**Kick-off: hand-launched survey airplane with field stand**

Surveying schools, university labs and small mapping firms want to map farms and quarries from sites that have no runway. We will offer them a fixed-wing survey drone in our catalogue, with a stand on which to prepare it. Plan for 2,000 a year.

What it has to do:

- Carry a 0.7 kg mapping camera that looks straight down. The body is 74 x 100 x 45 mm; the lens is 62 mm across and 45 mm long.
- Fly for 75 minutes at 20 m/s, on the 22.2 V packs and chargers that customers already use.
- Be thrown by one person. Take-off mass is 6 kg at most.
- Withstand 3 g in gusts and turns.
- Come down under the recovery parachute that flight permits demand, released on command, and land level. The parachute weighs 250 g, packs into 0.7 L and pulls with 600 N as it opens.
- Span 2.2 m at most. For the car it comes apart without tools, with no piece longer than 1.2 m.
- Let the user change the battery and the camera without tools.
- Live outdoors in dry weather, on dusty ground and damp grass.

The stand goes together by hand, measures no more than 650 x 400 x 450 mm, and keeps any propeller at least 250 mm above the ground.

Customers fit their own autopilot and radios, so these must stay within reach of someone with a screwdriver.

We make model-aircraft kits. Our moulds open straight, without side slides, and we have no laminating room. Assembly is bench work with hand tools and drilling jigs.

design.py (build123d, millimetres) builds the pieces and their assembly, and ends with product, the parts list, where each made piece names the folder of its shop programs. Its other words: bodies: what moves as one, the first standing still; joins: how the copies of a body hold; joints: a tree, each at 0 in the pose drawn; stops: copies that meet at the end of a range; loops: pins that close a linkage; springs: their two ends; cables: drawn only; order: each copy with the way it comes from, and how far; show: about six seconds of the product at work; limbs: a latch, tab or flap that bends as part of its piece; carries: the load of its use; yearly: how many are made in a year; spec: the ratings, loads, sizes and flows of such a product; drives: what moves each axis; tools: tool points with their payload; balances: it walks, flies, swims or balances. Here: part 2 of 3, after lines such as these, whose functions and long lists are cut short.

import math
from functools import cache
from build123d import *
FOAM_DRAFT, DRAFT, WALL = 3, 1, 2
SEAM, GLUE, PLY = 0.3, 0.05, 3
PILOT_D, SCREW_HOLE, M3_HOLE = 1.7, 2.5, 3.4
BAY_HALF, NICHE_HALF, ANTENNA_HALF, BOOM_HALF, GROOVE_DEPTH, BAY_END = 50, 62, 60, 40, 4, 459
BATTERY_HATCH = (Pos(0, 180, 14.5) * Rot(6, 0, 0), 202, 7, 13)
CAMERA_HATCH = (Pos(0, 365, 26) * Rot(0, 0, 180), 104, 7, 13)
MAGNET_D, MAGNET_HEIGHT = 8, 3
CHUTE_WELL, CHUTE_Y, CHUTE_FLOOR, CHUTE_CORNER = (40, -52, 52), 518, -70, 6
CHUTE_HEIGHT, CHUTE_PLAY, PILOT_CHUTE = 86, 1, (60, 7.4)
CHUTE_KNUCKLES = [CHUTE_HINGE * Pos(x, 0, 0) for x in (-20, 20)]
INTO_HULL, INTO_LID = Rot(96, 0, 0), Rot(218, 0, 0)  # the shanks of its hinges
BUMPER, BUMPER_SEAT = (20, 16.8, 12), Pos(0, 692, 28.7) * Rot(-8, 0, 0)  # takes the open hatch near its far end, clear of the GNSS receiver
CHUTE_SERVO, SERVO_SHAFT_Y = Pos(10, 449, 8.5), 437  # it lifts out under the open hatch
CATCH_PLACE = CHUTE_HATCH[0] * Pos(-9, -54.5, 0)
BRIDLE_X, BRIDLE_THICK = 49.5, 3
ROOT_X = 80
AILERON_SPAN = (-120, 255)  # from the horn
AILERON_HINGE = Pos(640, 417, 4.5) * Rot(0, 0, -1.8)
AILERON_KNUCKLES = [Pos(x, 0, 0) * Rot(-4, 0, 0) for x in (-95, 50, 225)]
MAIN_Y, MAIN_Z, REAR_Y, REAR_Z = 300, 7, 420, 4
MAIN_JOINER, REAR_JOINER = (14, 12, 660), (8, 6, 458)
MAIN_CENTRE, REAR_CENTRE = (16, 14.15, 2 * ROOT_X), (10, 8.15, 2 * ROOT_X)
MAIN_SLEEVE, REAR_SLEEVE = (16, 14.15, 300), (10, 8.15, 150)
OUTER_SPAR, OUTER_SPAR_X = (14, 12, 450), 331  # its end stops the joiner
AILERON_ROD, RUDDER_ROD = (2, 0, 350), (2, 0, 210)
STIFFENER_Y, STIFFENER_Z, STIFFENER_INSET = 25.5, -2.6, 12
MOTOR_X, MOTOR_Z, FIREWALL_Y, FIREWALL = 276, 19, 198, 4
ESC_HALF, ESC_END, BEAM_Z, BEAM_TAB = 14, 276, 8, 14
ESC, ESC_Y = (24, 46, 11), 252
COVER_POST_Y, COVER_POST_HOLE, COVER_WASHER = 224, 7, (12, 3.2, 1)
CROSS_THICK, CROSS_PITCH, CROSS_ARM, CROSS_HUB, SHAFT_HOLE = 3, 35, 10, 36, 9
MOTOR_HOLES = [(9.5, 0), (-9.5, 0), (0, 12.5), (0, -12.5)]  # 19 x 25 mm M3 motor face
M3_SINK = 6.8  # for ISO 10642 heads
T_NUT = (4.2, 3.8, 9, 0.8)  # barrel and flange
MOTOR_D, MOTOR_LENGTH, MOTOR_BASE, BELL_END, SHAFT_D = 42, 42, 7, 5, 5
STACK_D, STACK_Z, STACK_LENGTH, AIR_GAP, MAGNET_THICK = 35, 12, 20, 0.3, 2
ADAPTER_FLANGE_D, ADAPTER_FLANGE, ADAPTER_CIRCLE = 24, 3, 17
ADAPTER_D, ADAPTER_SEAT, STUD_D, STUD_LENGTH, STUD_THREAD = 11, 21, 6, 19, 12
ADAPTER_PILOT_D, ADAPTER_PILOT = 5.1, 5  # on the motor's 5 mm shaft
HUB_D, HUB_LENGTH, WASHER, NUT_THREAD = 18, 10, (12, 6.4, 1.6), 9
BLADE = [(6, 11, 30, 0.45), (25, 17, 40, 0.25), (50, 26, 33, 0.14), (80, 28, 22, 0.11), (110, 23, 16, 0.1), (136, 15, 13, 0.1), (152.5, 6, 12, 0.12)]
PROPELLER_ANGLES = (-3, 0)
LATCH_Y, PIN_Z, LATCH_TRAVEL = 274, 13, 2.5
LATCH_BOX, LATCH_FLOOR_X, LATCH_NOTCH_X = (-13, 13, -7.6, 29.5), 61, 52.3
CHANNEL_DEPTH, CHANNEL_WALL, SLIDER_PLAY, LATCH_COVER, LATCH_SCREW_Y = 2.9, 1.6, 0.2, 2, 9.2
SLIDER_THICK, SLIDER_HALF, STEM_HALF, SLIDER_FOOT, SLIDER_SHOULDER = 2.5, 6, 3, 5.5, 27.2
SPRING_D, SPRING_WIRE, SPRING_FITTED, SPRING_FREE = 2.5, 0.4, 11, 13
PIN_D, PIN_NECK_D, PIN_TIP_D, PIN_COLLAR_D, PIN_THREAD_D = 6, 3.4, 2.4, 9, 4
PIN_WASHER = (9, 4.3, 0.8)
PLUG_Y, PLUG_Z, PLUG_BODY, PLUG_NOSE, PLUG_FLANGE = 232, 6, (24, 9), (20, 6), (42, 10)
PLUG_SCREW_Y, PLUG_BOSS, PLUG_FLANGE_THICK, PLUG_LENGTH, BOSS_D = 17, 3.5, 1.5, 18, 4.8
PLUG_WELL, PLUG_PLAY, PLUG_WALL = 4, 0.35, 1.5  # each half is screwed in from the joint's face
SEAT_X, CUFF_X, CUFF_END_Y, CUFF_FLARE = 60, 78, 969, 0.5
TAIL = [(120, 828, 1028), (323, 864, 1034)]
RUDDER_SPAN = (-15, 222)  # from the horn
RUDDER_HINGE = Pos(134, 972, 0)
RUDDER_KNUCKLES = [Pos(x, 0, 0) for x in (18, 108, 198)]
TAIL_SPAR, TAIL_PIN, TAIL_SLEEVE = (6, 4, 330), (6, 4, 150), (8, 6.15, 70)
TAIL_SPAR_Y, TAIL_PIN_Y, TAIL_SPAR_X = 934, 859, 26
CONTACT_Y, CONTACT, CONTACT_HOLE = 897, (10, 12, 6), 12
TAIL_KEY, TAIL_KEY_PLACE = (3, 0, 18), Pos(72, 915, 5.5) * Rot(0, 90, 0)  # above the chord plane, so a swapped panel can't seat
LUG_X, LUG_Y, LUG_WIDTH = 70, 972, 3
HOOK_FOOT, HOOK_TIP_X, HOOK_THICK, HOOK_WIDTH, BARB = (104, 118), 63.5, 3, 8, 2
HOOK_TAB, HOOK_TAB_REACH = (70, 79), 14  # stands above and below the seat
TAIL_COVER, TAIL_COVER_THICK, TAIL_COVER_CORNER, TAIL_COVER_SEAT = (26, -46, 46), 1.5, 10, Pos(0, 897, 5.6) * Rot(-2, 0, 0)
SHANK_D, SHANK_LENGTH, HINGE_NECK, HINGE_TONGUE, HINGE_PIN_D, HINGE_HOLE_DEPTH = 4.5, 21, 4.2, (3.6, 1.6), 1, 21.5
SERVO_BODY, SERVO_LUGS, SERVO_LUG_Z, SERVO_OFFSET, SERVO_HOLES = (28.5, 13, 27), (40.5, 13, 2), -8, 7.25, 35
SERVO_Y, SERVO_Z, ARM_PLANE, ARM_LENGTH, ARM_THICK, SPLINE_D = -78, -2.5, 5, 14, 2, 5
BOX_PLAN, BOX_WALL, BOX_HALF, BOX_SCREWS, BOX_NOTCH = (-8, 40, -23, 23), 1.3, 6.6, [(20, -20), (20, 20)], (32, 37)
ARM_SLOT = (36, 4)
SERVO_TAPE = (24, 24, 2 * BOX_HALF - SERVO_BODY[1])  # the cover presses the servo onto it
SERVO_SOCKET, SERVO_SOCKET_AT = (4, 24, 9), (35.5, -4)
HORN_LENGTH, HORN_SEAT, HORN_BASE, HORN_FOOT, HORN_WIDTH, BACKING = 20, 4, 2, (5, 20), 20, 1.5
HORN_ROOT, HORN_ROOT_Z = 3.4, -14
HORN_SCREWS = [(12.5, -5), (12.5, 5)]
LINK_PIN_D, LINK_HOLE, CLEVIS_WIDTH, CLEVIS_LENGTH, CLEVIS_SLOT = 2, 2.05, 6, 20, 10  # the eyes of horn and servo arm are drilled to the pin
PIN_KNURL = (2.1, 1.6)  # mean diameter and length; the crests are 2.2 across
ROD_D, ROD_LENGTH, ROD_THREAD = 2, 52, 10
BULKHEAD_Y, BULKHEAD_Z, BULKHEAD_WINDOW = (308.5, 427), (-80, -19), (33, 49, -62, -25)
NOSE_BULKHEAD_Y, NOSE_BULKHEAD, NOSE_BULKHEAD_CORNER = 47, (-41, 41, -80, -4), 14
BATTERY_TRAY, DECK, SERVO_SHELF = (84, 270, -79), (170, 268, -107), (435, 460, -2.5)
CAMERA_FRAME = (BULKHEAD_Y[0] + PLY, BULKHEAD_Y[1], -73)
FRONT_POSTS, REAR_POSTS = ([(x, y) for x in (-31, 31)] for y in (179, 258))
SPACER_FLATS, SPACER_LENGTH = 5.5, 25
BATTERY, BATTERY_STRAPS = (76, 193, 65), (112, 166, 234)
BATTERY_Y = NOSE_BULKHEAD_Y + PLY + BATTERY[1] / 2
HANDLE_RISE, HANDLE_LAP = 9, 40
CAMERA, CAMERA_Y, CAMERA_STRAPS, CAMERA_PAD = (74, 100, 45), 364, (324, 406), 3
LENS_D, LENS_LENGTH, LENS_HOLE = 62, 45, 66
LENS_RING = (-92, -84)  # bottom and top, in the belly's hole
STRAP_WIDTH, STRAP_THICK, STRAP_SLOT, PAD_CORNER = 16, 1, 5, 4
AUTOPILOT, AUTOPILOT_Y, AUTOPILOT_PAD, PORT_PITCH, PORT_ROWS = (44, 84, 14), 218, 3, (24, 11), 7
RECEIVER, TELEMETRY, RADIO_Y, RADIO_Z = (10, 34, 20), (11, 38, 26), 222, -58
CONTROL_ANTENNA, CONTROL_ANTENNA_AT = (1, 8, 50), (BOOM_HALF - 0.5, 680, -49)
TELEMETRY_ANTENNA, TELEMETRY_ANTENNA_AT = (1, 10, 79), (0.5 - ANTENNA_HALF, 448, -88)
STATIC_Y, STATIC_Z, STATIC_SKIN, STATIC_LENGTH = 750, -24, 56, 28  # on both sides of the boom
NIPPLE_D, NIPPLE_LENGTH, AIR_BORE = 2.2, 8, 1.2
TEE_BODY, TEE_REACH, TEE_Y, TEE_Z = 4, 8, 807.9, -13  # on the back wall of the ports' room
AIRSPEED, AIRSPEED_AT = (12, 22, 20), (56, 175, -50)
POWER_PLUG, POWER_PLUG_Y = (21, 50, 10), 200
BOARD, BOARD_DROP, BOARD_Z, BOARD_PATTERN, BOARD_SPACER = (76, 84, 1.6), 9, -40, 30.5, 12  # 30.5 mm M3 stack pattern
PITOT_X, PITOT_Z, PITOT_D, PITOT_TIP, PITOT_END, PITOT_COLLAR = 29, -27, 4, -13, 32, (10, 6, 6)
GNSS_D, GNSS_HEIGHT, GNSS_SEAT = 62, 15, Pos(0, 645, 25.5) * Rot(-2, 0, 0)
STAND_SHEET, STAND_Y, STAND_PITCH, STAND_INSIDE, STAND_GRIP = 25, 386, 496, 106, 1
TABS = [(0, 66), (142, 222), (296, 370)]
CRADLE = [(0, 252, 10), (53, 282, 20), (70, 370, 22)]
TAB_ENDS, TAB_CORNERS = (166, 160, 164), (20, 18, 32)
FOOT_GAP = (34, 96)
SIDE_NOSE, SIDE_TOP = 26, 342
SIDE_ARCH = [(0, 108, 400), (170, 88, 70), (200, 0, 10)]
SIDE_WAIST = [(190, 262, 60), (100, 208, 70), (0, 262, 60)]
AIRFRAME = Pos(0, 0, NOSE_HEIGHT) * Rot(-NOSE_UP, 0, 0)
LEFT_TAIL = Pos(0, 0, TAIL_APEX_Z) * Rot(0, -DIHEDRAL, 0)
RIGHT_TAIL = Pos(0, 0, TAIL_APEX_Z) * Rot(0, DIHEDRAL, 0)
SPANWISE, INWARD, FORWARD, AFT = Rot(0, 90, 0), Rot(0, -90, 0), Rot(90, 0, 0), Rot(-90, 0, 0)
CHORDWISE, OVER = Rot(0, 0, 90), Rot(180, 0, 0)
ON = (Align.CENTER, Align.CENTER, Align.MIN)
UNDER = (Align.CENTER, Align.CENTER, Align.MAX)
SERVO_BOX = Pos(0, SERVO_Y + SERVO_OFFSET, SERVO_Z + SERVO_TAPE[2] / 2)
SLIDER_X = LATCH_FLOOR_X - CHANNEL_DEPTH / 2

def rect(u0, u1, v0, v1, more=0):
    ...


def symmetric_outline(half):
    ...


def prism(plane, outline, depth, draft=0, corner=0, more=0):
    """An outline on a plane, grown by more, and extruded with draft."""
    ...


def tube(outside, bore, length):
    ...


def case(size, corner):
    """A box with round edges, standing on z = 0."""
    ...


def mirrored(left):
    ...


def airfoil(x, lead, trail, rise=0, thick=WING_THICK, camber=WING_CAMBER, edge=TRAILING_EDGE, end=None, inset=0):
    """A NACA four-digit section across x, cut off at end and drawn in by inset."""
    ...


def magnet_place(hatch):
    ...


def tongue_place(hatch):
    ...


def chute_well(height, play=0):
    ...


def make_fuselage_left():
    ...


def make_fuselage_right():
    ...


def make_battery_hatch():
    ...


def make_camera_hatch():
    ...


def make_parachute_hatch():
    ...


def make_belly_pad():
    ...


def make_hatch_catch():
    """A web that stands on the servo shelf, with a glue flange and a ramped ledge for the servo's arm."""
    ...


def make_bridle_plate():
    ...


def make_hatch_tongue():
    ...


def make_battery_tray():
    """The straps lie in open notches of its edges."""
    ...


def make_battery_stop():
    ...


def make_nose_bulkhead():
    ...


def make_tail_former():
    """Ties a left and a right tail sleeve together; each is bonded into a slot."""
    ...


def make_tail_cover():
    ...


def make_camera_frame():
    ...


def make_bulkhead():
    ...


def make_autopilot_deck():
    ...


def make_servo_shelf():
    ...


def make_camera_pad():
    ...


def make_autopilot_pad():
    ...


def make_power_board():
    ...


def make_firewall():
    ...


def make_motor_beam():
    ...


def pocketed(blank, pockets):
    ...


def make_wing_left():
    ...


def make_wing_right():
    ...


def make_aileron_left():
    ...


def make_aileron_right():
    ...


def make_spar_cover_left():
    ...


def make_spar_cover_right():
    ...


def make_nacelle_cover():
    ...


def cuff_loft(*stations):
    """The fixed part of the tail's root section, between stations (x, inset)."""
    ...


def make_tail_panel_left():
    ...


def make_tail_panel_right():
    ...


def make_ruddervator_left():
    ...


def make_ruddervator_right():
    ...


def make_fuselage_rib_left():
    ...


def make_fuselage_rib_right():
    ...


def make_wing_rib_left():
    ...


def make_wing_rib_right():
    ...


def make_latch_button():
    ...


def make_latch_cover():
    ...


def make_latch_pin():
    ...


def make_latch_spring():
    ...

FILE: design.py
# ---- Tail joint ----


def tail_key_hole(play):
    """Drilled with a jig, on the upper side only."""
    return TAIL_KEY_PLACE * tube(TAIL_KEY[0] + 2 * play, 0, TAIL_KEY[2])


def tail_seat():
    sleeves = [Pos(CUFF_X - WALL, y, 0) * INWARD for y in (TAIL_PIN_Y, TAIL_SPAR_Y)]
    with BuildPart() as seat:
        add(cuff_loft((SEAT_X, -0.2), (CUFF_X, -CUFF_FLARE)))
        add(prism(Plane.YZ.offset(CUFF_X), rect(CUFF_END_Y - 1, LUG_Y, -LUG_WIDTH / 2, LUG_WIDTH / 2), LUG_X - CUFF_X, 0.6))
        add(cuff_loft((SEAT_X, 1.3), (CUFF_X - WALL, 1.6)), mode=Mode.SUBTRACT)
        with Locations(sleeves):
            Cone(TAIL_SLEEVE[0] / 2 + 1.6, TAIL_SLEEVE[0] / 2 + 1.5, 4, align=ON)
            with Locations((0, 0, -WALL)):
                Cone(TAIL_SLEEVE[0] / 2 + GLUE / 2, TAIL_SLEEVE[0] / 2 + 2 * GLUE, WALL + 4, align=ON, mode=Mode.SUBTRACT)
        with Locations((CUFF_X, CONTACT_Y, 0)):
            Box(*(size + 2 * GLUE for size in CONTACT), mode=Mode.SUBTRACT)
    return seat.part


@cache
def make_tail_seat_left():
    return pocketed(tail_seat(), [tail_key_hole(SEAM)])


def make_tail_seat_right():
    return mirrored(make_tail_seat_left())


def cuff_back(x):
    """The y of the cuff's drafted back wall."""
    return CUFF_END_Y + CUFF_FLARE * (TAIL[0][0] - x) / (TAIL[0][0] - CUFF_X)


def make_tail_catch():
    """A spring arm on the cuff's back wall; its barb drops behind the seat's lug, and a fingertip on its tab lifts it off."""
    foot = [(x, cuff_back(x)) for x in HOOK_FOOT]
    under, face = LUG_Y + SEAM, LUG_X - SEAM
    barb = [(face, under), (face, LUG_Y - BARB), (face - 1.7, LUG_Y - BARB), (HOOK_TIP_X, under + 0.5)]
    back = [(x, y + HOOK_THICK) for x, y in [(HOOK_TIP_X, under), (CUFF_X + WALL, under), *foot]]
    with BuildPart() as catch:
        with BuildSketch():
            Polygon(*[*foot[::-1], (CUFF_X + WALL, under), *barb, *back][::-1], align=None)
        extrude(amount=HOOK_WIDTH / 2, both=True, taper=0.6)
        with BuildSketch():
            Polygon(*rect(*HOOK_TAB, under, under + HOOK_THICK), align=None)
        extrude(amount=HOOK_TAB_REACH, both=True, taper=0.6)
    return catch.part


def tail_cuff():
    with BuildPart() as cuff:
        add(cuff_loft((CUFF_X, -CUFF_FLARE), (TAIL[0][0], 0)))
        add(cuff_loft((CUFF_X + WALL, 1.7), (TAIL[0][0], 1.2)), mode=Mode.SUBTRACT)
        with Locations([Pos(CUFF_X, y, 0) * INWARD for y in (TAIL_PIN_Y, TAIL_SPAR_Y)]):
            Hole(TAIL_SPAR[0] / 2 + GLUE)
        with Locations((CUFF_X, CONTACT_Y, 0)):
            Box(*(size + 2 * GLUE for size in CONTACT), mode=Mode.SUBTRACT)
    return cuff.part


@cache
def make_tail_cuff_left():
    return pocketed(tail_cuff(), [tail_key_hole(GLUE)])


def make_tail_cuff_right():
    return mirrored(make_tail_cuff_left())


# ---- Servos and linkages ----


def make_servo_box():
    floor = Plane.XY.offset(BOX_HALF)
    lug = ARM_PLANE - SERVO_LUG_Z
    side = SERVO_BODY[0] / 2 + 0.1
    with BuildPart() as box:
        add(prism(floor.offset(BOX_WALL), rect(*BOX_PLAN), -2 * BOX_HALF - BOX_WALL, 0.6, 2.5))
        add(prism(floor.offset(-2 * BOX_HALF), rect(*BOX_PLAN, -BOX_WALL), 2 * BOX_HALF, 0.6, 1.2), mode=Mode.SUBTRACT)
        for x in (lug - SERVO_LUGS[2] - 0.1 - BOX_WALL, lug + 0.1):  # ribs from the end walls, on both sides of each lug
            for y0, y1 in ((side, BOX_PLAN[3] - 0.8), (BOX_PLAN[2] + 0.8, -side)):
                add(prism(floor, rect(x, x + BOX_WALL, y0, y1), -9, 0.6))
        with Locations([(x, y, -BOX_HALF) for x, y in BOX_SCREWS]):
            Cone(BOSS_D / 2 - 0.2, BOSS_D / 2 - 0.05, 2 * BOX_HALF, align=ON)
            Cone(PILOT_D / 2 + 0.05, PILOT_D / 2 - 0.05, BOX_HALF, align=ON, mode=Mode.SUBTRACT)
        add(prism(floor.offset(-2 * BOX_HALF), rect(*BOX_NOTCH, BOX_PLAN[2] - 2, BOX_PLAN[3] + 2), 9, 3), mode=Mode.SUBTRACT)
    return box.part


def make_servo_cover():
    with BuildPart() as cover:
        add(prism(Plane.XY, rect(*BOX_PLAN, -0.1), BOX_WALL, corner=2.5))
        with BuildSketch():
            SlotOverall(*ARM_SLOT, rotation=90)
            with Locations(BOX_SCREWS):
                Circle(SCREW_HOLE / 2)
        extrude(amount=BOX_WALL, mode=Mode.SUBTRACT)
    return cover.part


def make_servo_tape():
    with BuildPart() as tape:
        Box(*SERVO_TAPE, align=UNDER)
    return tape.part


def horn_blank():
    front, back = HORN_FOOT
    with BuildPart() as horn:
        with BuildSketch(Plane.XZ):
            Polygon(*rect(front, back, -HORN_SEAT - HORN_BASE, -HORN_SEAT), align=None)
        extrude(amount=HORN_WIDTH / 2, both=True, taper=0.6)
        root = -HORN_SEAT - HORN_BASE + 0.5
        with BuildSketch(Plane.XZ):
            Polygon((front + 0.5, root), (1, HORN_ROOT_Z), (10.5, HORN_ROOT_Z), (back - 0.5, root), align=None)
        extrude(amount=HORN_ROOT / 2, both=True)
        with BuildSketch(Plane.XZ):
            Polygon((1, HORN_ROOT_Z), (-2.5, 1 - HORN_LENGTH), (2, -2 - HORN_LENGTH), (10.5, HORN_ROOT_Z), align=None)
            with Locations((0, -HORN_LENGTH)):
                Circle(3.2)
        extrude(amount=ARM_THICK / 2, both=True)
    return horn.part


def make_control_horn():
    with BuildPart() as horn:
        add(horn_blank())
        with Locations(HORN_SCREWS):
            Hole(SCREW_HOLE / 2, HORN_LENGTH)
        with Locations(Pos(0, 0, -HORN_LENGTH) * FORWARD):
            Hole(LINK_HOLE / 2)
    return horn.part


def make_backing_plate():
    with BuildPart() as plate:
        add(prism(Plane.XY, rect(*HORN_FOOT, -HORN_WIDTH / 2, HORN_WIDTH / 2), BACKING, corner=3))
        with Locations(HORN_SCREWS):
            Cone(BOSS_D / 2 - 0.1, BOSS_D / 2, 2 * HORN_SEAT, align=UNDER)  # posts through the foam take the screws' clamp
            Cone(PILOT_D / 2 + 0.05, PILOT_D / 2 - 0.05, 2 * HORN_SEAT, align=UNDER, mode=Mode.SUBTRACT)
    return plate.part


def make_pushrod():
    return tube(ROD_D, 0, ROD_LENGTH)


def make_servo_case():
    with BuildPart() as servo:
        with Locations((SERVO_OFFSET, 0, 0)):
            Box(*SERVO_BODY, align=UNDER)
        fillet(servo.edges().filter_by(Axis.Z), 1)
        with Locations((SERVO_OFFSET, 0, SERVO_LUG_Z)):
            Box(*SERVO_LUGS, align=ON)
            with GridLocations(SERVO_HOLES, 0, 2, 1):
                Hole(SCREW_HOLE / 2)
        Cylinder(5.5, 2, align=ON)
        Hole(SPLINE_D / 2 + 0.03, 5)
    return servo.part


def make_servo_arm():
    with BuildPart() as arm:
        with BuildSketch(Plane.XY.offset(ARM_PLANE)):
            SlotCenterPoint((ARM_LENGTH / 2, 0), (ARM_LENGTH, 0), 5.5)
            with Locations((ARM_LENGTH, 0)):
                Circle(LINK_HOLE / 2, mode=Mode.SUBTRACT)
        extrude(amount=ARM_THICK / 2, both=True)
        with Locations((0, 0, 2.1)):
            Cylinder(3.5, 4.4, align=ON)
            Cylinder(SPLINE_D / 2, 7, align=UNDER)
    return arm.part


def make_clevis():
    with BuildPart() as clevis:
        with BuildSketch(Plane.XZ):
            SlotCenterPoint((CLEVIS_SLOT / 2, 0), (CLEVIS_SLOT, 0), 5.4)
            Circle(LINK_PIN_D / 2, mode=Mode.SUBTRACT)
        extrude(amount=CLEVIS_WIDTH / 2, both=True)
        with Locations(Pos(CLEVIS_SLOT, 0, 0) * SPANWISE):
            Cylinder(2.3, CLEVIS_LENGTH - CLEVIS_SLOT, align=ON)
            Cylinder(ROD_D / 2, CLEVIS_LENGTH, align=ON, mode=Mode.SUBTRACT)
        Box(2 * CLEVIS_SLOT, ARM_THICK + 0.4, 8, mode=Mode.SUBTRACT)
    return clevis.part


def make_clevis_pin():
    with BuildPart() as pin:
        Cylinder(LINK_PIN_D / 2, CLEVIS_WIDTH, align=ON)
        with Locations((0, 0, CLEVIS_WIDTH)):
            Cylinder(PIN_KNURL[0] / 2, PIN_KNURL[1], align=UNDER)
    return pin.part


def hinge_shank(start):
    """Round and pointed, along x; its barbs aren't drawn"""
    with BuildPart() as shank:
        with Locations(Pos(start, 0, 0) * SPANWISE):
            Cylinder(SHANK_D / 2, SHANK_LENGTH - start, align=ON)
        chamfer(shank.edges().sort_by(Axis.X)[-1], 1.5)
    return shank.part


def make_hinge_fixed_leaf():
    with BuildPart() as leaf:
        add(Rot(0, 0, 180) * hinge_shank(-1.7))
        chamfer(leaf.edges().sort_by(Axis.X)[-1], 0.9)
        Box(2 * HINGE_NECK, HINGE_TONGUE[1] + 0.2, SHANK_D + 1, mode=Mode.SUBTRACT)
        Cylinder(HINGE_PIN_D / 2, SHANK_D - 1, rotation=(90, 0, 0))
    return leaf.part


def make_hinge_moving_leaf():
    with BuildPart() as leaf:
        add(hinge_shank(HINGE_NECK))
        with BuildSketch(Plane.XZ):
            SlotCenterPoint((HINGE_NECK, 0), (0, 0), HINGE_TONGUE[0])
            Circle(HINGE_PIN_D / 2 + 0.04, mode=Mode.SUBTRACT)
        extrude(amount=HINGE_TONGUE[1] / 2, both=True)
    return leaf.part


# ---- Motors and propellers ----


def make_motor_cross():
    with BuildPart() as cross:
        with BuildSketch():
            Circle(CROSS_HUB / 2)
            for angle in (45, 135):
                SlotCenterToCenter(CROSS_PITCH * math.sqrt(2), CROSS_ARM, rotation=angle)
            Circle(SHAFT_HOLE / 2, mode=Mode.SUBTRACT)
            with GridLocations(CROSS_PITCH, CROSS_PITCH, 2, 2):
                Circle(M3_HOLE / 2, mode=Mode.SUBTRACT)
        extrude(amount=CROSS_THICK)
        with Locations([Pos(x, y, 0) * OVER for x, y in MOTOR_HOLES]):
            CounterSinkHole(M3_HOLE / 2, M3_SINK / 2, counter_sink_angle=90)
    return cross.part


def make_motor_stator():
    """Foot, bearing tube and a stack of twelve teeth."""
    with BuildPart() as stator:
        Cone(CROSS_HUB / 2, MOTOR_D / 2, MOTOR_BASE, align=ON)
        Cylinder(7, MOTOR_LENGTH - BELL_END - 0.1, align=ON)
        with BuildSketch(Plane.XY.offset(STACK_Z)):
            Circle(STACK_D / 2)
            with PolarLocations(STACK_D / 2, 12):
                Rectangle(14, 2, mode=Mode.SUBTRACT)
        extrude(amount=STACK_LENGTH)
        Hole(SHAFT_D / 2 + 0.02)
        with Locations(MOTOR_HOLES):
            Hole(1.5, MOTOR_BASE)
    return stator.part


def make_motor_rotor():
    """Vented bell with fourteen magnets, shaft and circlip."""
    inside, end = STACK_D / 2 + AIR_GAP + MAGNET_THICK, MOTOR_LENGTH - BELL_END
    with BuildPart() as rotor:
        with Locations((0, 0, MOTOR_BASE + 1)):
            Cylinder(MOTOR_D / 2, MOTOR_LENGTH - MOTOR_BASE - 1, align=ON)
        chamfer(rotor.edges().sort_by(Axis.Z)[-1], 3)
        Cylinder(inside, end, align=ON, mode=Mode.SUBTRACT)
        with Locations((0, 0, STACK_Z)), PolarLocations(inside - MAGNET_THICK / 2 + 0.1, 14):
            Box(MAGNET_THICK + 0.2, 6, STACK_LENGTH, align=ON)
        with Locations((0, 0, MOTOR_LENGTH)):
            with PolarLocations(ADAPTER_CIRCLE / 2, 4):
                Hole(1.5, BELL_END)
            with PolarLocations(14.8, 8, 22.5):
                Hole(2.6, BELL_END)
        with Locations((0, 0, -2)):
            Cylinder(SHAFT_D / 2, MOTOR_LENGTH + 5, align=ON)
        with Locations((0, 0, -0.1)):
            Cylinder(3.8, 0.7, align=UNDER)
    return rotor.part


ADAPTER_LENGTH = ADAPTER_SEAT + STUD_LENGTH
ADAPTER_PROFILE = [  # radius, z
    (ADAPTER_FLANGE_D / 2, 0), (ADAPTER_FLANGE_D / 2, ADAPTER_FLANGE), (ADAPTER_D / 2, ADAPTER_FLANGE),
    (ADAPTER_D / 2, ADAPTER_SEAT), (STUD_D / 2, ADAPTER_SEAT), (STUD_D / 2, ADAPTER_LENGTH - 0.7), (STUD_D / 2 - 0.7, ADAPTER_LENGTH),
]


def make_propeller_adapter():
    with BuildPart() as adapter:
        with BuildSketch(Plane.XZ):
            Polygon((0, 0), *ADAPTER_PROFILE, (0, ADAPTER_LENGTH), align=None)
        revolve(axis=Axis.Z)
        Hole(ADAPTER_PILOT_D / 2, ADAPTER_PILOT)
        with PolarLocations(ADAPTER_CIRCLE / 2, 4):
            Hole(M3_HOLE / 2, ADAPTER_FLANGE)
    return adapter.part


@cache
def make_propeller_left():
    sections = [Rot(-angle, 0, 0) * airfoil(r, -0.45 * chord, 0.55 * chord, thick=thick, edge=0.5) for r, chord, angle, thick in BLADE]
    with BuildPart() as propeller:
        blade = loft(sections)
        add(Rot(0, 0, 180) * blade)
        Cylinder(HUB_D / 2, HUB_LENGTH, rotation=(0, 0, 90))
        Hole(STUD_D / 2 + 0.05)
    return propeller.part


def make_propeller_right():
    return mirrored(make_propeller_left())


# ---- Bought equipment and fasteners ----


def connector(way):
    """Body and screw flange of a wing connector's half, from the joint's face toward way."""
    with BuildPart() as half:
        with BuildSketch(Plane.YZ.offset(0.2 * way)):
            RectangleRounded(*PLUG_BODY, 1)
        extrude(amount=way * (PLUG_LENGTH - 0.2))
        with BuildSketch(Plane.YZ.offset(way * (PLUG_WELL - PLUG_FLANGE_THICK))):
            RectangleRounded(*PLUG_FLANGE, 2)
            with GridLocations(2 * PLUG_SCREW_Y, 0, 2, 1):
                Circle(SCREW_HOLE / 2 + 0.15, mode=Mode.SUBTRACT)
        extrude(amount=way * PLUG_FLANGE_THICK)
    return half.part


def make_wing_socket():
    with BuildPart() as socket:
        add(connector(-1))
        Box(14, PLUG_NOSE[0] + 0.1, PLUG_NOSE[1] + 0.1, mode=Mode.SUBTRACT)
    return socket.part


def make_wing_plug():
    with BuildPart() as plug:
        add(connector(1))
        Box(13, *PLUG_NOSE)
        chamfer(plug.edges().group_by(Axis.X)[0], 0.8)
    return plug.part


def make_tail_contact():
    with BuildPart() as contact:
        Box(*CONTACT, align=(Align.MIN, Align.CENTER, Align.CENTER))
    return contact.part


def make_camera():
    with BuildPart() as camera:
        add(case(CAMERA, 2))
        Cylinder(LENS_D / 2, LENS_LENGTH, align=UNDER)
        with Locations((0, 0, -LENS_LENGTH)):
            Cone(LENS_D / 2 - 5, 12, 4, align=ON, mode=Mode.SUBTRACT)
    return camera.part


def make_lens_ring():
    """A soft strip on the wall of the belly's conical hole, drawn as the lens presses it."""
    low, high = LENS_RING
    wide, narrow = (LENS_HOLE / 2 + 10 * (-80 - z) / 55 - GLUE for z in LENS_RING)
    with BuildPart() as strip:
        Cone(wide, narrow, high - low, align=ON)
        Hole(LENS_D / 2 + 2 * GLUE)
    return strip.part


def make_parachute():
    """The pack, and the sprung pilot chute that presses on the hatch."""
    with BuildPart() as pack:
        add(chute_well(CHUTE_HEIGHT, CHUTE_PLAY))
        Cylinder(PILOT_CHUTE[0] / 2, CHUTE_HEIGHT + PILOT_CHUTE[1], align=ON)
    return pack.part


def make_autopilot():
    """A case with a row of keyed sockets along each side."""
    with BuildPart() as autopilot:
        add(case(AUTOPILOT, 2))
        with Locations((0, 0, AUTOPILOT[2])), GridLocations(*PORT_PITCH, 2, PORT_ROWS):
            Box(4.5, 9, 4, align=UNDER, mode=Mode.SUBTRACT)
    return autopilot.part


def make_gnss_receiver():
    with BuildPart() as puck:
        Cylinder(GNSS_D / 2, GNSS_HEIGHT, align=ON)
        fillet(puck.edges().sort_by(Axis.Z)[-1], 6)
    return puck.part


def air_tube(length):
    """A pressure tube from z = 0 up, which ends in a hose nipple."""
    with BuildPart() as piece:
        Cylinder(PITOT_D / 2, length - NIPPLE_LENGTH, align=ON)
        Cylinder(NIPPLE_D / 2, length, align=ON)
        Hole(AIR_BORE / 2)
    return piece.part


def make_pitot_probe():
    collar, end, length = PITOT_COLLAR
    with BuildPart() as probe:
        add(Pos(0, 0, PITOT_TIP) * air_tube(PITOT_END - PITOT_TIP))
        with Locations((0, 0, end)):
            Cone(PITOT_D / 2 + 1, collar / 2, length, align=UNDER)
        Hole(AIR_BORE / 2)
    return probe.part


def make_hose_tee():
    with BuildPart() as tee:
        Box(TEE_BODY, TEE_BODY, TEE_BODY)
        with Locations(SPANWISE, INWARD, FORWARD):
            Cylinder(NIPPLE_D / 2, TEE_REACH, align=ON)
            Cylinder(AIR_BORE / 2, TEE_REACH, align=ON, mode=Mode.SUBTRACT)
    return tee.part


def lifting_loop(width):
    """Webbing stuck down both sides of a load whose top is at z = 0."""
    with BuildPart() as loop:
        with BuildSketch(Plane.XZ):
            for more, mode in ((STRAP_THICK, Mode.ADD), (0, Mode.SUBTRACT)):
                add(symmetric_outline([(width / 2 + more, -HANDLE_LAP, 0), (width / 2 + more, HANDLE_RISE + more, HANDLE_RISE + more)]), mode=mode)
        extrude(amount=STRAP_WIDTH / 2, both=True)
    return loop.part


def strap(width, height):
    """A closed band round a load and the plywood under it."""
    with BuildPart() as band:
        with BuildSketch(Plane.XZ):
            with Locations((0, height / 2)):
                RectangleRounded(width + 2 * STRAP_THICK, height + 2 * STRAP_THICK, 2 * STRAP_THICK)
                RectangleRounded(width, height, STRAP_THICK, mode=Mode.SUBTRACT)
        extrude(amount=STRAP_WIDTH / 2, both=True)
    return band.part


def screw(d, length, head_d, head_height):
    with BuildPart() as piece:
        Cylinder(head_d / 2, head_height, align=ON)
        fillet(piece.edges().sort_by(Axis.Z)[-1], 0.6 * head_height)
        Cylinder(d / 2, length, align=UNDER)
        with BuildSketch(Plane.XY.offset(head_height)):
            RegularPolygon(d / 3, 6, major_radius=False)
        extrude(amount=-1, mode=Mode.SUBTRACT)
    return piece.part


def make_sunk_screw():
    with BuildPart() as piece:
        Cone(1.5, 3.36, 1.86, align=UNDER)
        Cylinder(1.5, 8, align=UNDER)
    return piece.part


def hexagon(flats, height, bore):
    with BuildPart() as piece:
        with BuildSketch():
            RegularPolygon(flats / 2, 6, major_radius=False)
            Circle(bore / 2, mode=Mode.SUBTRACT)
        extrude(amount=height)
    return piece.part


def make_propeller_nut():
    with BuildPart() as nut:
        Cylinder(4.75, 12, align=ON)
        fillet(nut.edges().sort_by(Axis.Z)[-1], 4.5)
        add(hexagon(10, 4.8, STUD_D))
        Hole(STUD_D / 2, NUT_THREAD)
    return nut.part


def make_t_nut():
    barrel, length, flange, thick = T_NUT
    with BuildPart() as nut:
        Cylinder(barrel / 2, length, align=ON)
        Cylinder(flange / 2, thick, align=UNDER)
        Hole(1.5)
    return nut.part


# ---- Stand ----


def make_stand_cross_plate():
    half = [(*FOOT_GAP, 26), (FOOT_GAP[0], 0, 22)]
    for (low, high), end, corner in zip(TABS, TAB_ENDS, TAB_CORNERS):
        half += [(STAND_INSIDE, low, 0)] * (low > 0) + [(end, low, 18), (end, high, corner), (STAND_INSIDE, high, 0)]
    with BuildPart() as plate:
        extrude(symmetric_outline(half[:-1] + CRADLE[::-1]), STAND_SHEET)
    return plate.part


def make_stand_side_plate():
    inner, outer = ((STAND_PITCH + side * (STAND_SHEET - STAND_GRIP)) / 2 for side in (-1, 1))
    end, foot, (low, high), ear = outer + SIDE_NOSE, TABS[0][1], TABS[1], TABS[2][0]
    post = [(inner, 0, 0), (inner, foot, 0), (outer, foot, 0), (outer, 0, 0), (end, 0, SIDE_NOSE - 2)]
    post += [(end, SIDE_TOP, SIDE_NOSE - 2), (outer, SIDE_TOP, 0), (outer, ear, 0), (inner, ear, 0)]
    with BuildPart() as plate:
        with BuildSketch():
            add(symmetric_outline(SIDE_ARCH + post + SIDE_WAIST))
            with Locations((0, (low + high) / 2)), GridLocations(STAND_PITCH, 0, 2, 1):
                Rectangle(STAND_SHEET - STAND_GRIP, high - low - STAND_GRIP, mode=Mode.SUBTRACT)
        extrude(amount=STAND_SHEET)
    return plate.part


# ---- Places ----


def opposite(place):
    """The place on the right side of a piece that is symmetric about its own XZ plane."""
    plane = Plane(place)
    origin, x_dir, z_dir = ((-v.X, v.Y, v.Z) for v in (plane.origin, plane.x_dir, plane.z_dir))
    return Plane(origin, x_dir, z_dir).location


def both(*places):
    """The left places, then the right ones."""
    return [AIRFRAME * place for place in (*places, *map(opposite, places))]


def surfaces(*places):
    """On left aileron, left ruddervator, right aileron and right ruddervator."""
    return both(*(hinge * place for hinge in (AILERON_HINGE, LEFT_TAIL * RUDDER_HINGE) for place in places))


def tails(*places):
    return [AIRFRAME * side * place for side in (LEFT_TAIL, RIGHT_TAIL * Rot(0, 180, 0)) for place in places]


def nacelles(*places):
    return [AIRFRAME * Pos(side * MOTOR_X, 0, 0) * place for side in (1, -1) for place in places]


def aboard(x, y, z):
    return AIRFRAME * Pos(x, y, z)


def square(pitch):
    return [(x * pitch / 2, y * pitch / 2) for x in (-1, 1) for y in (-1, 1)]


MOTOR = Pos(0, FIREWALL_Y - CROSS_THICK, MOTOR_Z) * FORWARD
HUB = MOTOR * Pos(0, 0, MOTOR_LENGTH + ADAPTER_SEAT + HUB_LENGTH / 2)
SERVO = Plane((ARM_PLANE, SERVO_Y, SERVO_Z), (0, 1, 0), (-1, 0, 0)).location
ARM_EYE, HORN_EYE = Pos(0, SERVO_Y, SERVO_Z - ARM_LENGTH), Pos(0, 0, -HORN_LENGTH)
LINK = HORN_EYE.position - ARM_EYE.position
ALONG_LINK = Rot(math.degrees(math.atan2(LINK.Z, LINK.Y)), 0, 0) * CHORDWISE
KNUCKLES = both(
    *(AILERON_HINGE * knuckle * CHORDWISE for knuckle in AILERON_KNUCKLES),
    *(LEFT_TAIL * RUDDER_HINGE * knuckle * CHORDWISE for knuckle in RUDDER_KNUCKLES),
)
FIXED_LEAVES, MOVING_LEAVES = (KNUCKLES + [AIRFRAME * place * fold * CHORDWISE for place in CHUTE_KNUCKLES] for fold in (INTO_HULL, INTO_LID))
COVER_POST = Pos(0, COVER_POST_Y, BEAM_Z - SPACER_LENGTH)
CHUTE_SERVO_LUGS = [AIRFRAME * CHUTE_SERVO * Pos(SERVO_OFFSET + side * SERVO_HOLES / 2, 0, SERVO_LUG_Z) for side in (-1, 1)]
LATCH_COVER_X = LATCH_FLOOR_X - CHANNEL_DEPTH
PLUG_SCREW_X = PLUG_WELL - PLUG_FLANGE_THICK
BOARD_PLACE = Pos(0, BULKHEAD_Y[0] - BOARD_SPACER, BOARD_Z) * FORWARD
DECK_TOP, TRAY_TOP = DECK[2] + PLY, BATTERY_TRAY[2] + PLY
BATTERY_TOP, CAMERA_TOP = TRAY_TOP + BATTERY[2], CAMERA_FRAME[2] + PLY + CAMERA_PAD + CAMERA[2]
RECEIVER_X, TELEMETRY_X = NICHE_HALF - RECEIVER[0] / 2, TELEMETRY[0] / 2 - NICHE_HALF
LIFT_HATCHES = (BATTERY_HATCH, CAMERA_HATCH)

if __name__ == "__main__":
    cross_plate, side_plate, bulkhead = make_stand_cross_plate(), make_stand_side_plate(), make_bulkhead()
    tongue, magnet = make_hatch_tongue(), tube(MAGNET_D, 0, MAGNET_HEIGHT)
    button, latch_cover, latch_pin, spring = make_latch_button(), make_latch_cover(), make_latch_pin(), make_latch_spring()
    socket, plug, contact = make_wing_socket(), make_wing_plug(), make_tail_contact()
    firewall, beam, t_nut, nacelle_cover = make_firewall(), make_motor_beam(), make_t_nut(), make_nacelle_cover()
    cross, stator, rotor, adapter = make_motor_cross(), make_motor_stator(), make_motor_rotor(), make_propeller_adapter()
    servo, arm, servo_box, servo_cover = make_servo_case(), make_servo_arm(), make_servo_box(), make_servo_cover()
    horn, backing, pushrod, clevis = make_control_horn(), make_backing_plate(), make_pushrod(), make_clevis()
    fixed_leaf, moving_leaf, link_pin = make_hinge_fixed_leaf(), make_hinge_moving_leaf(), make_clevis_pin()
    m3_screw, board_screw, tapping_screw = screw(3, 8, 5.7, 1.65), screw(3, 6, 5.7, 1.65), screw(2.2, 6.5, 4.2, 1.8)
    sunk_screw, spacer, bridle_plate, former = make_sunk_screw(), hexagon(SPACER_FLATS, SPACER_LENGTH, 3), make_bridle_plate(), make_tail_former()
    assembly = Compound(children=[
        AIRFRAME * make_fuselage_left(),  # Fuselage left-1
        AIRFRAME * make_fuselage_right(),  # Fuselage right-1
        AIRFRAME * make_belly_pad(),  # Belly pad-1
        AIRFRAME * make_battery_hatch(),  # Battery hatch-1
        AIRFRAME * make_camera_hatch(),  # Camera hatch-1
        AIRFRAME * make_parachute_hatch(),  # Parachute hatch-1
        AIRFRAME * CATCH_PLACE * make_hatch_catch(),  # Hatch catch-1
        AIRFRAME * BUMPER_SEAT * OVER * Cone(BUMPER[1] / 2, BUMPER[0] / 2, BUMPER[2], align=UNDER),  # Hatch bumper-1
        *[aboard(x, 0, 0) * Plane.YZ.location * bridle_plate for x in (BRIDLE_X, -BRIDLE_X - BRIDLE_THICK)],  # Bridle plate
        *[AIRFRAME * tongue_place(hatch) * tongue for hatch in LIFT_HATCHES],  # Hatch tongue
        *[AIRFRAME * magnet_place(hatch) * turn * magnet for turn in (OVER, Pos()) for hatch in LIFT_HATCHES],  # Magnet
        *[aboard(0, y + PLY, 0) * FORWARD * bulkhead for y in BULKHEAD_Y],  # Bulkhead
        aboard(0, 0, BATTERY_TRAY[2]) * make_battery_tray(),  # Battery tray-1
        aboard(0, 0, CAMERA_FRAME[2]) * make_camera_frame(),  # Camera frame-1
        aboard(0, 0, DECK[2]) * make_autopilot_deck(),  # Autopilot deck-1
        aboard(0, 0, TRAY_TOP) * make_battery_stop(),  # Battery stop-1
        aboard(0, NOSE_BULKHEAD_Y + PLY, 0) * FORWARD * make_nose_bulkhead(),  # Nose bulkhead-1
        *[aboard(0, y + PLY / 2, 0) * FORWARD * former for y in (TAIL_PIN_Y, TAIL_SPAR_Y)],  # Tail former
        AIRFRAME * TAIL_COVER_SEAT * make_tail_cover(),  # Tail cover-1
        aboard(0, 0, SERVO_SHELF[2]) * make_servo_shelf(),  # Servo shelf-1
        *[aboard(x, y, DECK_TOP) * spacer for x, y in FRONT_POSTS + REAR_POSTS],  # Deck spacer

        *[aboard(x, y, DECK[2]) * OVER * sunk_screw for x, y in FRONT_POSTS + REAR_POSTS],  # Deck screw, thread lock
        *[aboard(x, y, TRAY_TOP) * sunk_screw for x, y in FRONT_POSTS],  # Tray screw
        *[aboard(x, y, TRAY_TOP + PLY) * screw(3, 12, 5.7, 1.65) for x, y in REAR_POSTS],  # Stop screw, thread lock
        AIRFRAME * BOARD_PLACE * make_power_board(),  # Power board-1
        *[AIRFRAME * BOARD_PLACE * Pos(x, y) * OVER * hexagon(SPACER_FLATS, BOARD_SPACER, 3) for x, y in square(BOARD_PATTERN)],  # Board spacer
        *[AIRFRAME * BOARD_PLACE * Pos(x, y, -BOARD_SPACER - PLY) * OVER * m3_screw for x, y in square(BOARD_PATTERN)],  # Bulkhead screw, thread lock
        *[AIRFRAME * BOARD_PLACE * Pos(x, y, BOARD[2]) * board_screw for x, y in square(BOARD_PATTERN)],  # Board screw, thread lock
        aboard(0, BATTERY_Y, TRAY_TOP) * case(BATTERY, 2),  # Battery-1
        aboard(0, BATTERY_Y, BATTERY_TOP) * lifting_loop(BATTERY[0]),  # Battery loop-1
        *[aboard(0, y, BATTERY_TRAY[2]) * strap(BATTERY[0], BATTERY[2] + PLY) for y in BATTERY_STRAPS],  # Battery strap
        aboard(0, POWER_PLUG_Y, BATTERY_TOP) * case(POWER_PLUG, 2),  # Battery plug-1
        aboard(0, CAMERA_Y, CAMERA_FRAME[2] + PLY) * make_camera_pad(),  # Camera pad-1
        aboard(0, CAMERA_Y, CAMERA_FRAME[2] + PLY + CAMERA_PAD) * make_camera(),  # Camera-1
        aboard(0, CAMERA_Y, LENS_RING[0]) * make_lens_ring(),  # Lens ring-1
        *[aboard(0, y, CAMERA_FRAME[2]) * strap(CAMERA[0], CAMERA[2] + PLY + CAMERA_PAD) for y in CAMERA_STRAPS],  # Camera strap
        aboard(0, CAMERA_Y, CAMERA_TOP) * lifting_loop(CAMERA[0]),  # Camera loop-1
        aboard(0, CHUTE_Y, CHUTE_FLOOR) * make_parachute(),  # Parachute-1
        aboard(0, AUTOPILOT_Y, DECK_TOP) * make_autopilot_pad(),  # Autopilot pad-1
        aboard(0, AUTOPILOT_Y, DECK_TOP + AUTOPILOT_PAD) * make_autopilot(),  # Autopilot-1
        aboard(RECEIVER_X, RADIO_Y, RADIO_Z) * case(RECEIVER, 1),  # Control receiver-1
        aboard(*CONTROL_ANTENNA_AT) * case(CONTROL_ANTENNA, 0.3),  # Control antenna-1
        aboard(TELEMETRY_X, RADIO_Y, RADIO_Z) * case(TELEMETRY, 1),  # Telemetry radio-1
        aboard(*TELEMETRY_ANTENNA_AT) * case(TELEMETRY_ANTENNA, 0.3),  # Telemetry antenna-1
        aboard(*AIRSPEED_AT) * case(AIRSPEED, 1),  # Airspeed sensor-1
        aboard(PITOT_X, 0, PITOT_Z) * AFT * make_pitot_probe(),  # Pitot probe-1
        *[p * air_tube(STATIC_LENGTH) for p in both(Pos(STATIC_SKIN, STATIC_Y, STATIC_Z) * INWARD)],  # Static port
        aboard(0, TEE_Y, TEE_Z) * make_hose_tee(),  # Hose tee-1
        AIRFRAME * GNSS_SEAT * make_gnss_receiver(),  # GNSS receiver-1
        AIRFRAME * make_fuselage_rib_left(),  # Fuselage rib left-1
        AIRFRAME * make_fuselage_rib_right(),  # Fuselage rib right-1
        *[p * button for p in both(Pos(SLIDER_X, LATCH_Y, 0))],  # Latch button
        *[p * spring for p in both(Pos(SLIDER_X, LATCH_Y, SLIDER_FOOT - SPRING_FITTED))],  # Latch spring
        *[p * latch_cover for p in both(Pos(LATCH_COVER_X, LATCH_Y, 0))],  # Latch cover
        *[p * tapping_screw for p in both(*(Pos(LATCH_COVER_X - LATCH_COVER, LATCH_Y + s * LATCH_SCREW_Y, PIN_Z) * INWARD for s in (-1, 1)))],  # Latch screw
        *[p * socket for p in both(Pos(ROOT_X, PLUG_Y, PLUG_Z))],  # Wing socket
        *[p * tapping_screw for p in both(*(Pos(ROOT_X - PLUG_SCREW_X, PLUG_Y + s * PLUG_SCREW_Y, PLUG_Z) * SPANWISE for s in (-1, 1)))],  # Socket screw
        aboard(-ROOT_X, MAIN_Y, MAIN_Z) * SPANWISE * tube(*MAIN_CENTRE),  # Main centre tube-1
        aboard(-ROOT_X, REAR_Y, REAR_Z) * SPANWISE * tube(*REAR_CENTRE),  # Rear centre tube-1
        aboard(-MAIN_JOINER[2] / 2, MAIN_Y, MAIN_Z) * SPANWISE * tube(*MAIN_JOINER),  # Main joiner-1
        aboard(-REAR_JOINER[2] / 2, REAR_Y, REAR_Z) * SPANWISE * tube(*REAR_JOINER),  # Rear joiner-1
        AIRFRAME * make_wing_left(),  # Wing left-1
        AIRFRAME * make_wing_right(),  # Wing right-1
        AIRFRAME * make_spar_cover_left(),  # Spar cover left-1
        AIRFRAME * make_spar_cover_right(),  # Spar cover right-1
        AIRFRAME * make_wing_rib_left(),  # Wing rib left-1
        AIRFRAME * make_wing_rib_right(),  # Wing rib right-1
        AIRFRAME * make_aileron_left(),  # Aileron left-1
        AIRFRAME * make_aileron_right(),  # Aileron right-1
        *[p * tube(*MAIN_SLEEVE) for p in both(Pos(ROOT_X, MAIN_Y, MAIN_Z) * SPANWISE)],  # Main sleeve
        *[p * tube(*OUTER_SPAR) for p in both(Pos(OUTER_SPAR_X, MAIN_Y, MAIN_Z) * SPANWISE)],  # Outer spar
        *[p * tube(*REAR_SLEEVE) for p in both(Pos(ROOT_X, REAR_Y, REAR_Z) * SPANWISE)],  # Rear sleeve
        *[p * tube(*AILERON_ROD) for p in both(AILERON_HINGE * Pos(AILERON_SPAN[0] + STIFFENER_INSET, STIFFENER_Y, STIFFENER_Z) * SPANWISE)],  # Aileron stiffener
        *[p * latch_pin for p in both(Pos(ROOT_X, LATCH_Y, PIN_Z) * INWARD)],  # Latch pin
        *[p * tube(*PIN_WASHER) for p in both(Pos(ROOT_X + WALL, LATCH_Y, PIN_Z) * SPANWISE)],  # Latch washer
        *[p * hexagon(7, 5, PIN_THREAD_D) for p in both(Pos(ROOT_X + WALL + PIN_WASHER[2], LATCH_Y, PIN_Z) * SPANWISE)],  # Latch nut
        *[p * plug for p in both(Pos(ROOT_X, PLUG_Y, PLUG_Z))],  # Wing plug
        *[p * tapping_screw for p in both(*(Pos(ROOT_X + PLUG_SCREW_X, PLUG_Y + s * PLUG_SCREW_Y, PLUG_Z) * INWARD for s in (-1, 1)))],  # Plug screw
        *[p * firewall for p in nacelles(Pos(0, FIREWALL_Y + FIREWALL, 0) * FORWARD)],  # Firewall
        *[p * beam for p in nacelles(Pos(0, FIREWALL_Y, BEAM_Z))],  # Motor beam
        *[p * t_nut for p in nacelles(*(MOTOR * Pos(x, y, -CROSS_THICK - FIREWALL) for x, y in square(CROSS_PITCH)))],  # T-nut
        *[p * case(ESC, 2) for p in nacelles(Pos(0, ESC_Y, BEAM_Z) * OVER)],  # Speed controller
        *[p * nacelle_cover for p in nacelles(Pos())],  # Nacelle cover
        *[p * spacer for p in nacelles(COVER_POST)],  # Cover post
        *[p * sunk_screw for p in nacelles(COVER_POST * Pos(0, 0, SPACER_LENGTH + PLY))],  # Post screw, thread lock
        *[p * tube(*COVER_WASHER) for p in nacelles(COVER_POST * OVER)],  # Nacelle washer
        *[p * m3_screw for p in nacelles(COVER_POST * OVER * Pos(0, 0, COVER_WASHER[2]))],  # Nacelle screw, thread lock
        *[p * cross for p in nacelles(MOTOR * Pos(0, 0, -CROSS_THICK))],  # Motor cross
        *[p * m3_screw for p in nacelles(*(MOTOR * Pos(x, y) for x, y in square(CROSS_PITCH)))],  # Cross screw, thread lock
        *[p * sunk_screw for p in nacelles(*(MOTOR * Pos(x, y, -CROSS_THICK) * OVER for x, y in MOTOR_HOLES))],  # Motor screw, thread lock
        *[p * stator for p in nacelles(MOTOR)],  # Motor stator
        *[p * rotor for p in nacelles(MOTOR)],  # Motor rotor
        *[p * adapter for p in nacelles(MOTOR * Pos(0, 0, MOTOR_LENGTH))],  # Propeller adapter
        *[p * m3_screw for p in nacelles(*(MOTOR * Pos(0, 0, MOTOR_LENGTH + ADAPTER_FLANGE) * at for at in PolarLocations(ADAPTER_CIRCLE / 2, 4)))],  # Adapter screw, thread lock
        nacelles(HUB)[0] * Rot(0, 0, PROPELLER_ANGLES[0]) * make_propeller_left(),  # Propeller left-1
        nacelles(HUB)[1] * Rot(0, 0, PROPELLER_ANGLES[1]) * make_propeller_right(),  # Propeller right-1
        *[p * tube(*WASHER) for p in nacelles(HUB * Pos(0, 0, HUB_LENGTH / 2))],  # Propeller washer
        *[p * make_propeller_nut() for p in nacelles(HUB * Pos(0, 0, HUB_LENGTH / 2 + WASHER[2]))],  # Propeller nut
        AIRFRAME * LEFT_TAIL * make_tail_seat_left(),  # Tail seat left-1
        AIRFRAME * RIGHT_TAIL * make_tail_seat_right(),  # Tail seat right-1
        *[p * tube(*TAIL_SLEEVE) for p in tails(*(Pos(CUFF_X, y, 0) * INWARD for y in (TAIL_PIN_Y, TAIL_SPAR_Y)))],  # Tail sleeve
        *[p * contact for p in tails(Pos(CUFF_X - CONTACT[0], CONTACT_Y, 0))],  # Tail socket
        *[p * contact for p in tails(Pos(CUFF_X, CONTACT_Y, 0))],  # Tail plug
        AIRFRAME * LEFT_TAIL * make_tail_cuff_left(),  # Tail cuff left-1
        AIRFRAME * RIGHT_TAIL * make_tail_cuff_right(),  # Tail cuff right-1
        *[p * tube(*TAIL_KEY) for p in both(LEFT_TAIL * TAIL_KEY_PLACE)],  # Tail key
        *[p * make_tail_catch() for p in tails(Pos())],  # Tail catch
        *[p * tube(*TAIL_SPAR) for p in tails(Pos(TAIL_SPAR_X, TAIL_SPAR_Y, 0) * SPANWISE)],  # Tail spar
        *[p * tube(*TAIL_PIN) for p in tails(Pos(TAIL_SPAR_X, TAIL_PIN_Y, 0) * SPANWISE)],  # Tail front spar
        AIRFRAME * LEFT_TAIL * make_tail_panel_left(),  # Tail panel left-1
        AIRFRAME * RIGHT_TAIL * make_tail_panel_right(),  # Tail panel right-1
        AIRFRAME * LEFT_TAIL * make_ruddervator_left(),  # Ruddervator left-1
        AIRFRAME * RIGHT_TAIL * make_ruddervator_right(),  # Ruddervator right-1
        *[p * tube(*RUDDER_ROD) for p in both(LEFT_TAIL * RUDDER_HINGE * Pos(RUDDER_SPAN[0] + STIFFENER_INSET, STIFFENER_Y, STIFFENER_Z) * SPANWISE)],  # Ruddervator stiffener
        *[p * fixed_leaf for p in FIXED_LEAVES],  # Hinge fixed leaf
        *[p * moving_leaf for p in MOVING_LEAVES],  # Hinge moving leaf
        *[p * servo_box for p in surfaces(SERVO_BOX)],  # Servo box
        *[p * make_servo_tape() for p in surfaces(SERVO_BOX * Pos(ARM_PLANE + SERVO_BODY[2] / 2, 0, BOX_HALF))],  # Servo tape
        *[p * servo_cover for p in surfaces(SERVO_BOX * Pos(0, 0, -BOX_HALF - BOX_WALL))],  # Servo cover
        *[p * tapping_screw for p in surfaces(*(SERVO_BOX * Pos(x, y, -BOX_HALF - BOX_WALL) * OVER for x, y in BOX_SCREWS))],  # Cover screw
        *[p * servo for p in (*surfaces(SERVO), AIRFRAME * CHUTE_SERVO)],  # Servo case
        *[p * arm for p in (*surfaces(SERVO * CHORDWISE), AIRFRAME * CHUTE_SERVO * Rot(0, 0, 180))],  # Servo arm
        *[p * case(SERVO_SOCKET, 0.5) for p in surfaces(SERVO_BOX * Pos(*SERVO_SOCKET_AT, BOX_HALF) * OVER)],  # Servo socket
        *[p * Pos(0, 0, SERVO_LUGS[2]) * screw(2, 8, 4, 1.6) for p in CHUTE_SERVO_LUGS],  # Servo screw
        *[p * Pos(0, 0, -PLY) * OVER * hexagon(4, 1.6, 2) for p in CHUTE_SERVO_LUGS],  # Servo nut, thread lock
        *[p * horn for p in surfaces(CHORDWISE)],  # Control horn
        *[p * backing for p in surfaces(CHORDWISE * Pos(0, 0, HORN_SEAT))],  # Backing plate
        *[p * tapping_screw for p in surfaces(*(CHORDWISE * Pos(x, y, -HORN_SEAT - HORN_BASE) * OVER for x, y in HORN_SCREWS))],  # Horn screw
        *[p * pushrod for p in surfaces(ARM_EYE * ALONG_LINK * Pos((LINK.length - ROD_LENGTH) / 2, 0, 0) * SPANWISE)],  # Pushrod
        *[p * clevis for p in surfaces(ARM_EYE * ALONG_LINK, HORN_EYE * ALONG_LINK * Rot(0, 180, 0))],  # Clevis
        *[p * link_pin for p in surfaces(*(eye * Pos(-CLEVIS_WIDTH / 2, 0, 0) * SPANWISE for eye in (ARM_EYE, HORN_EYE)))],  # Clevis pin
        *[Pos(0, STAND_Y + (s * STAND_PITCH + STAND_SHEET) / 2, 0) * FORWARD * cross_plate for s in (-1, 1)],  # Stand cross plate
        *[Pos(x, STAND_Y, 0) * Plane.YZ.location * side_plate for x in (STAND_INSIDE, -STAND_INSIDE - STAND_SHEET)],  # Stand side plate
    ])


# ---- Product ----

SIDES = [("left", 1, 1), ("right", 2, -1)]  # name, number of the copy, sign of x
# name, number of the servo, side, sign of x, body and panel that carry it, piece, hinge line, its knuckles
CONTROLS = [
    ("left aileron", 1, 1, 1, "left wing", "Wing left-1", "Aileron left-1", AILERON_HINGE, AILERON_KNUCKLES),
    ("left ruddervator", 2, 1, 1, "left tail", "Tail panel left-1", "Ruddervator left-1", LEFT_TAIL * RUDDER_HINGE, RUDDER_KNUCKLES),
    ("right aileron", 3, 2, -1, "right wing", "Wing right-1", "Aileron right-1", AILERON_HINGE, AILERON_KNUCKLES),
    ("right ruddervator", 4, 2, -1, "right tail", "Tail panel right-1", "Ruddervator right-1", LEFT_TAIL * RUDDER_HINGE, RUDDER_KNUCKLES),
]
WING_OFF, TAIL_OFF, LIFT_OFF = MAIN_JOINER[2] + 50, CUFF_X - TAIL_SPAR_X + 18, 150
HALVES = ("Fuselage left-1", "Fuselage right-1")
CHUTE_HINGES = {len(KNUCKLES) + 1: HALVES[1], len(KNUCKLES) + 2: HALVES[0]}


def point(x=0, y=0, z=0, on=Pos(), side=1):
    """A point given on a place of the left side, in the product's frame."""
    p = (on * Pos(x, y, z)).position
    return list(aboard(side * p.X, p.Y, p.Z).position)


def way(x, y, z, on=Pos(), side=1):
    return list(Vector(point(x, y, z, on, side)) - Vector(point(0, 0, 0, on, side)))


def batch(name, number, count):
    """The copies of a piece that belong to the numbered set."""
    return [f"{name}-{(number - 1) * count + k + 1}" for k in range(count)]


def put(copies, towards=None, travel=30, **more):
    step = {"put": [copies] if isinstance(copies, str) else copies, **more}
    return step | {"from": towards, "travel": travel} if towards else step


def group(name, *steps):
    return {"group": name, "steps": list(steps)}


def hinge_joint(name, on, at, axis, **more):
    return {"name": name, "type": "hinge", "on": on, "moves": name, "at": at, "axis": axis, **more}


def lead(body, d, colour, points, on=Pos(), side=1):
    spots = [Vector(point(*p, on, side)) for p in points]
    ways = [(b - a).normalized() for a, b in zip(spots[:1] + spots, spots[1:] + spots[-1:])]
    return {"d": d, "finish": f"{colour} rubber", "through": [[body, list(p), list(w)] for p, w in zip(spots, ways)]}


UP, DOWN, FRONT, BACK, LEFT = way(0, 0, 1), way(0, 0, -1), way(0, -1, 0), way(0, 1, 0), [1, 0, 0]
joins, stops, loops, limbs, springs, drives, panel_steps = [], [], [], [], [], [], {}
AIRFRAME_PIECES = {  # by number of copies
    1: (
        "Fuselage left", "Fuselage right", "Belly pad", "Battery hatch", "Camera hatch", "Fuselage rib left", "Fuselage rib right",
        "Battery tray", "Battery stop", "Nose bulkhead", "Camera frame", "Autopilot deck", "Servo shelf", "Tail cover", "Hatch bumper",
        "Main centre tube", "Rear centre tube", "Power board", "Battery", "Battery plug", "Battery loop", "Camera pad", "Camera", "Camera loop",
        "Parachute", "Autopilot pad", "Autopilot", "Control receiver", "Control antenna", "Telemetry radio", "Telemetry antenna",
        "Airspeed sensor", "Pitot probe", "Hose tee", "GNSS receiver", "Lens ring", "Tail seat left", "Tail seat right",
    ),
    2: (
        "Hatch tongue", "Bulkhead", "Camera strap", "Latch spring", "Latch cover", "Wing socket", "Servo screw", "Bridle plate",
        "Tail former", "Tail socket", "Static port", "Tray screw", "Servo nut, thread lock", "Stop screw, thread lock",
    ),
    3: ("Battery strap",),
    4: (
        "Magnet", "Deck spacer", "Board spacer", "Latch screw", "Socket screw", "Tail sleeve",
        "Bulkhead screw, thread lock", "Board screw, thread lock", "Deck screw, thread lock",
    ),
}
bodies = {
    "stand": batch("Stand cross plate", 1, 2) + batch("Stand side plate", 1, 2),
    "airframe": [copy for count, names in AIRFRAME_PIECES.items() for name in names for copy in batch(name, 1, count)],
}
bodies["airframe"] += ["Servo case-5", *(f"Hinge fixed leaf-{h}" for h in CHUTE_HINGES)]
# The airplane is taken off its stand and thrown by hand
joints = [{"name": "lift", "type": "slide", "on": "stand", "moves": "airframe", "at": point(0, MAIN_Y, 0), "axis": [0, 0, 1], "range": [0, LIFT_OFF], "loose": True}]
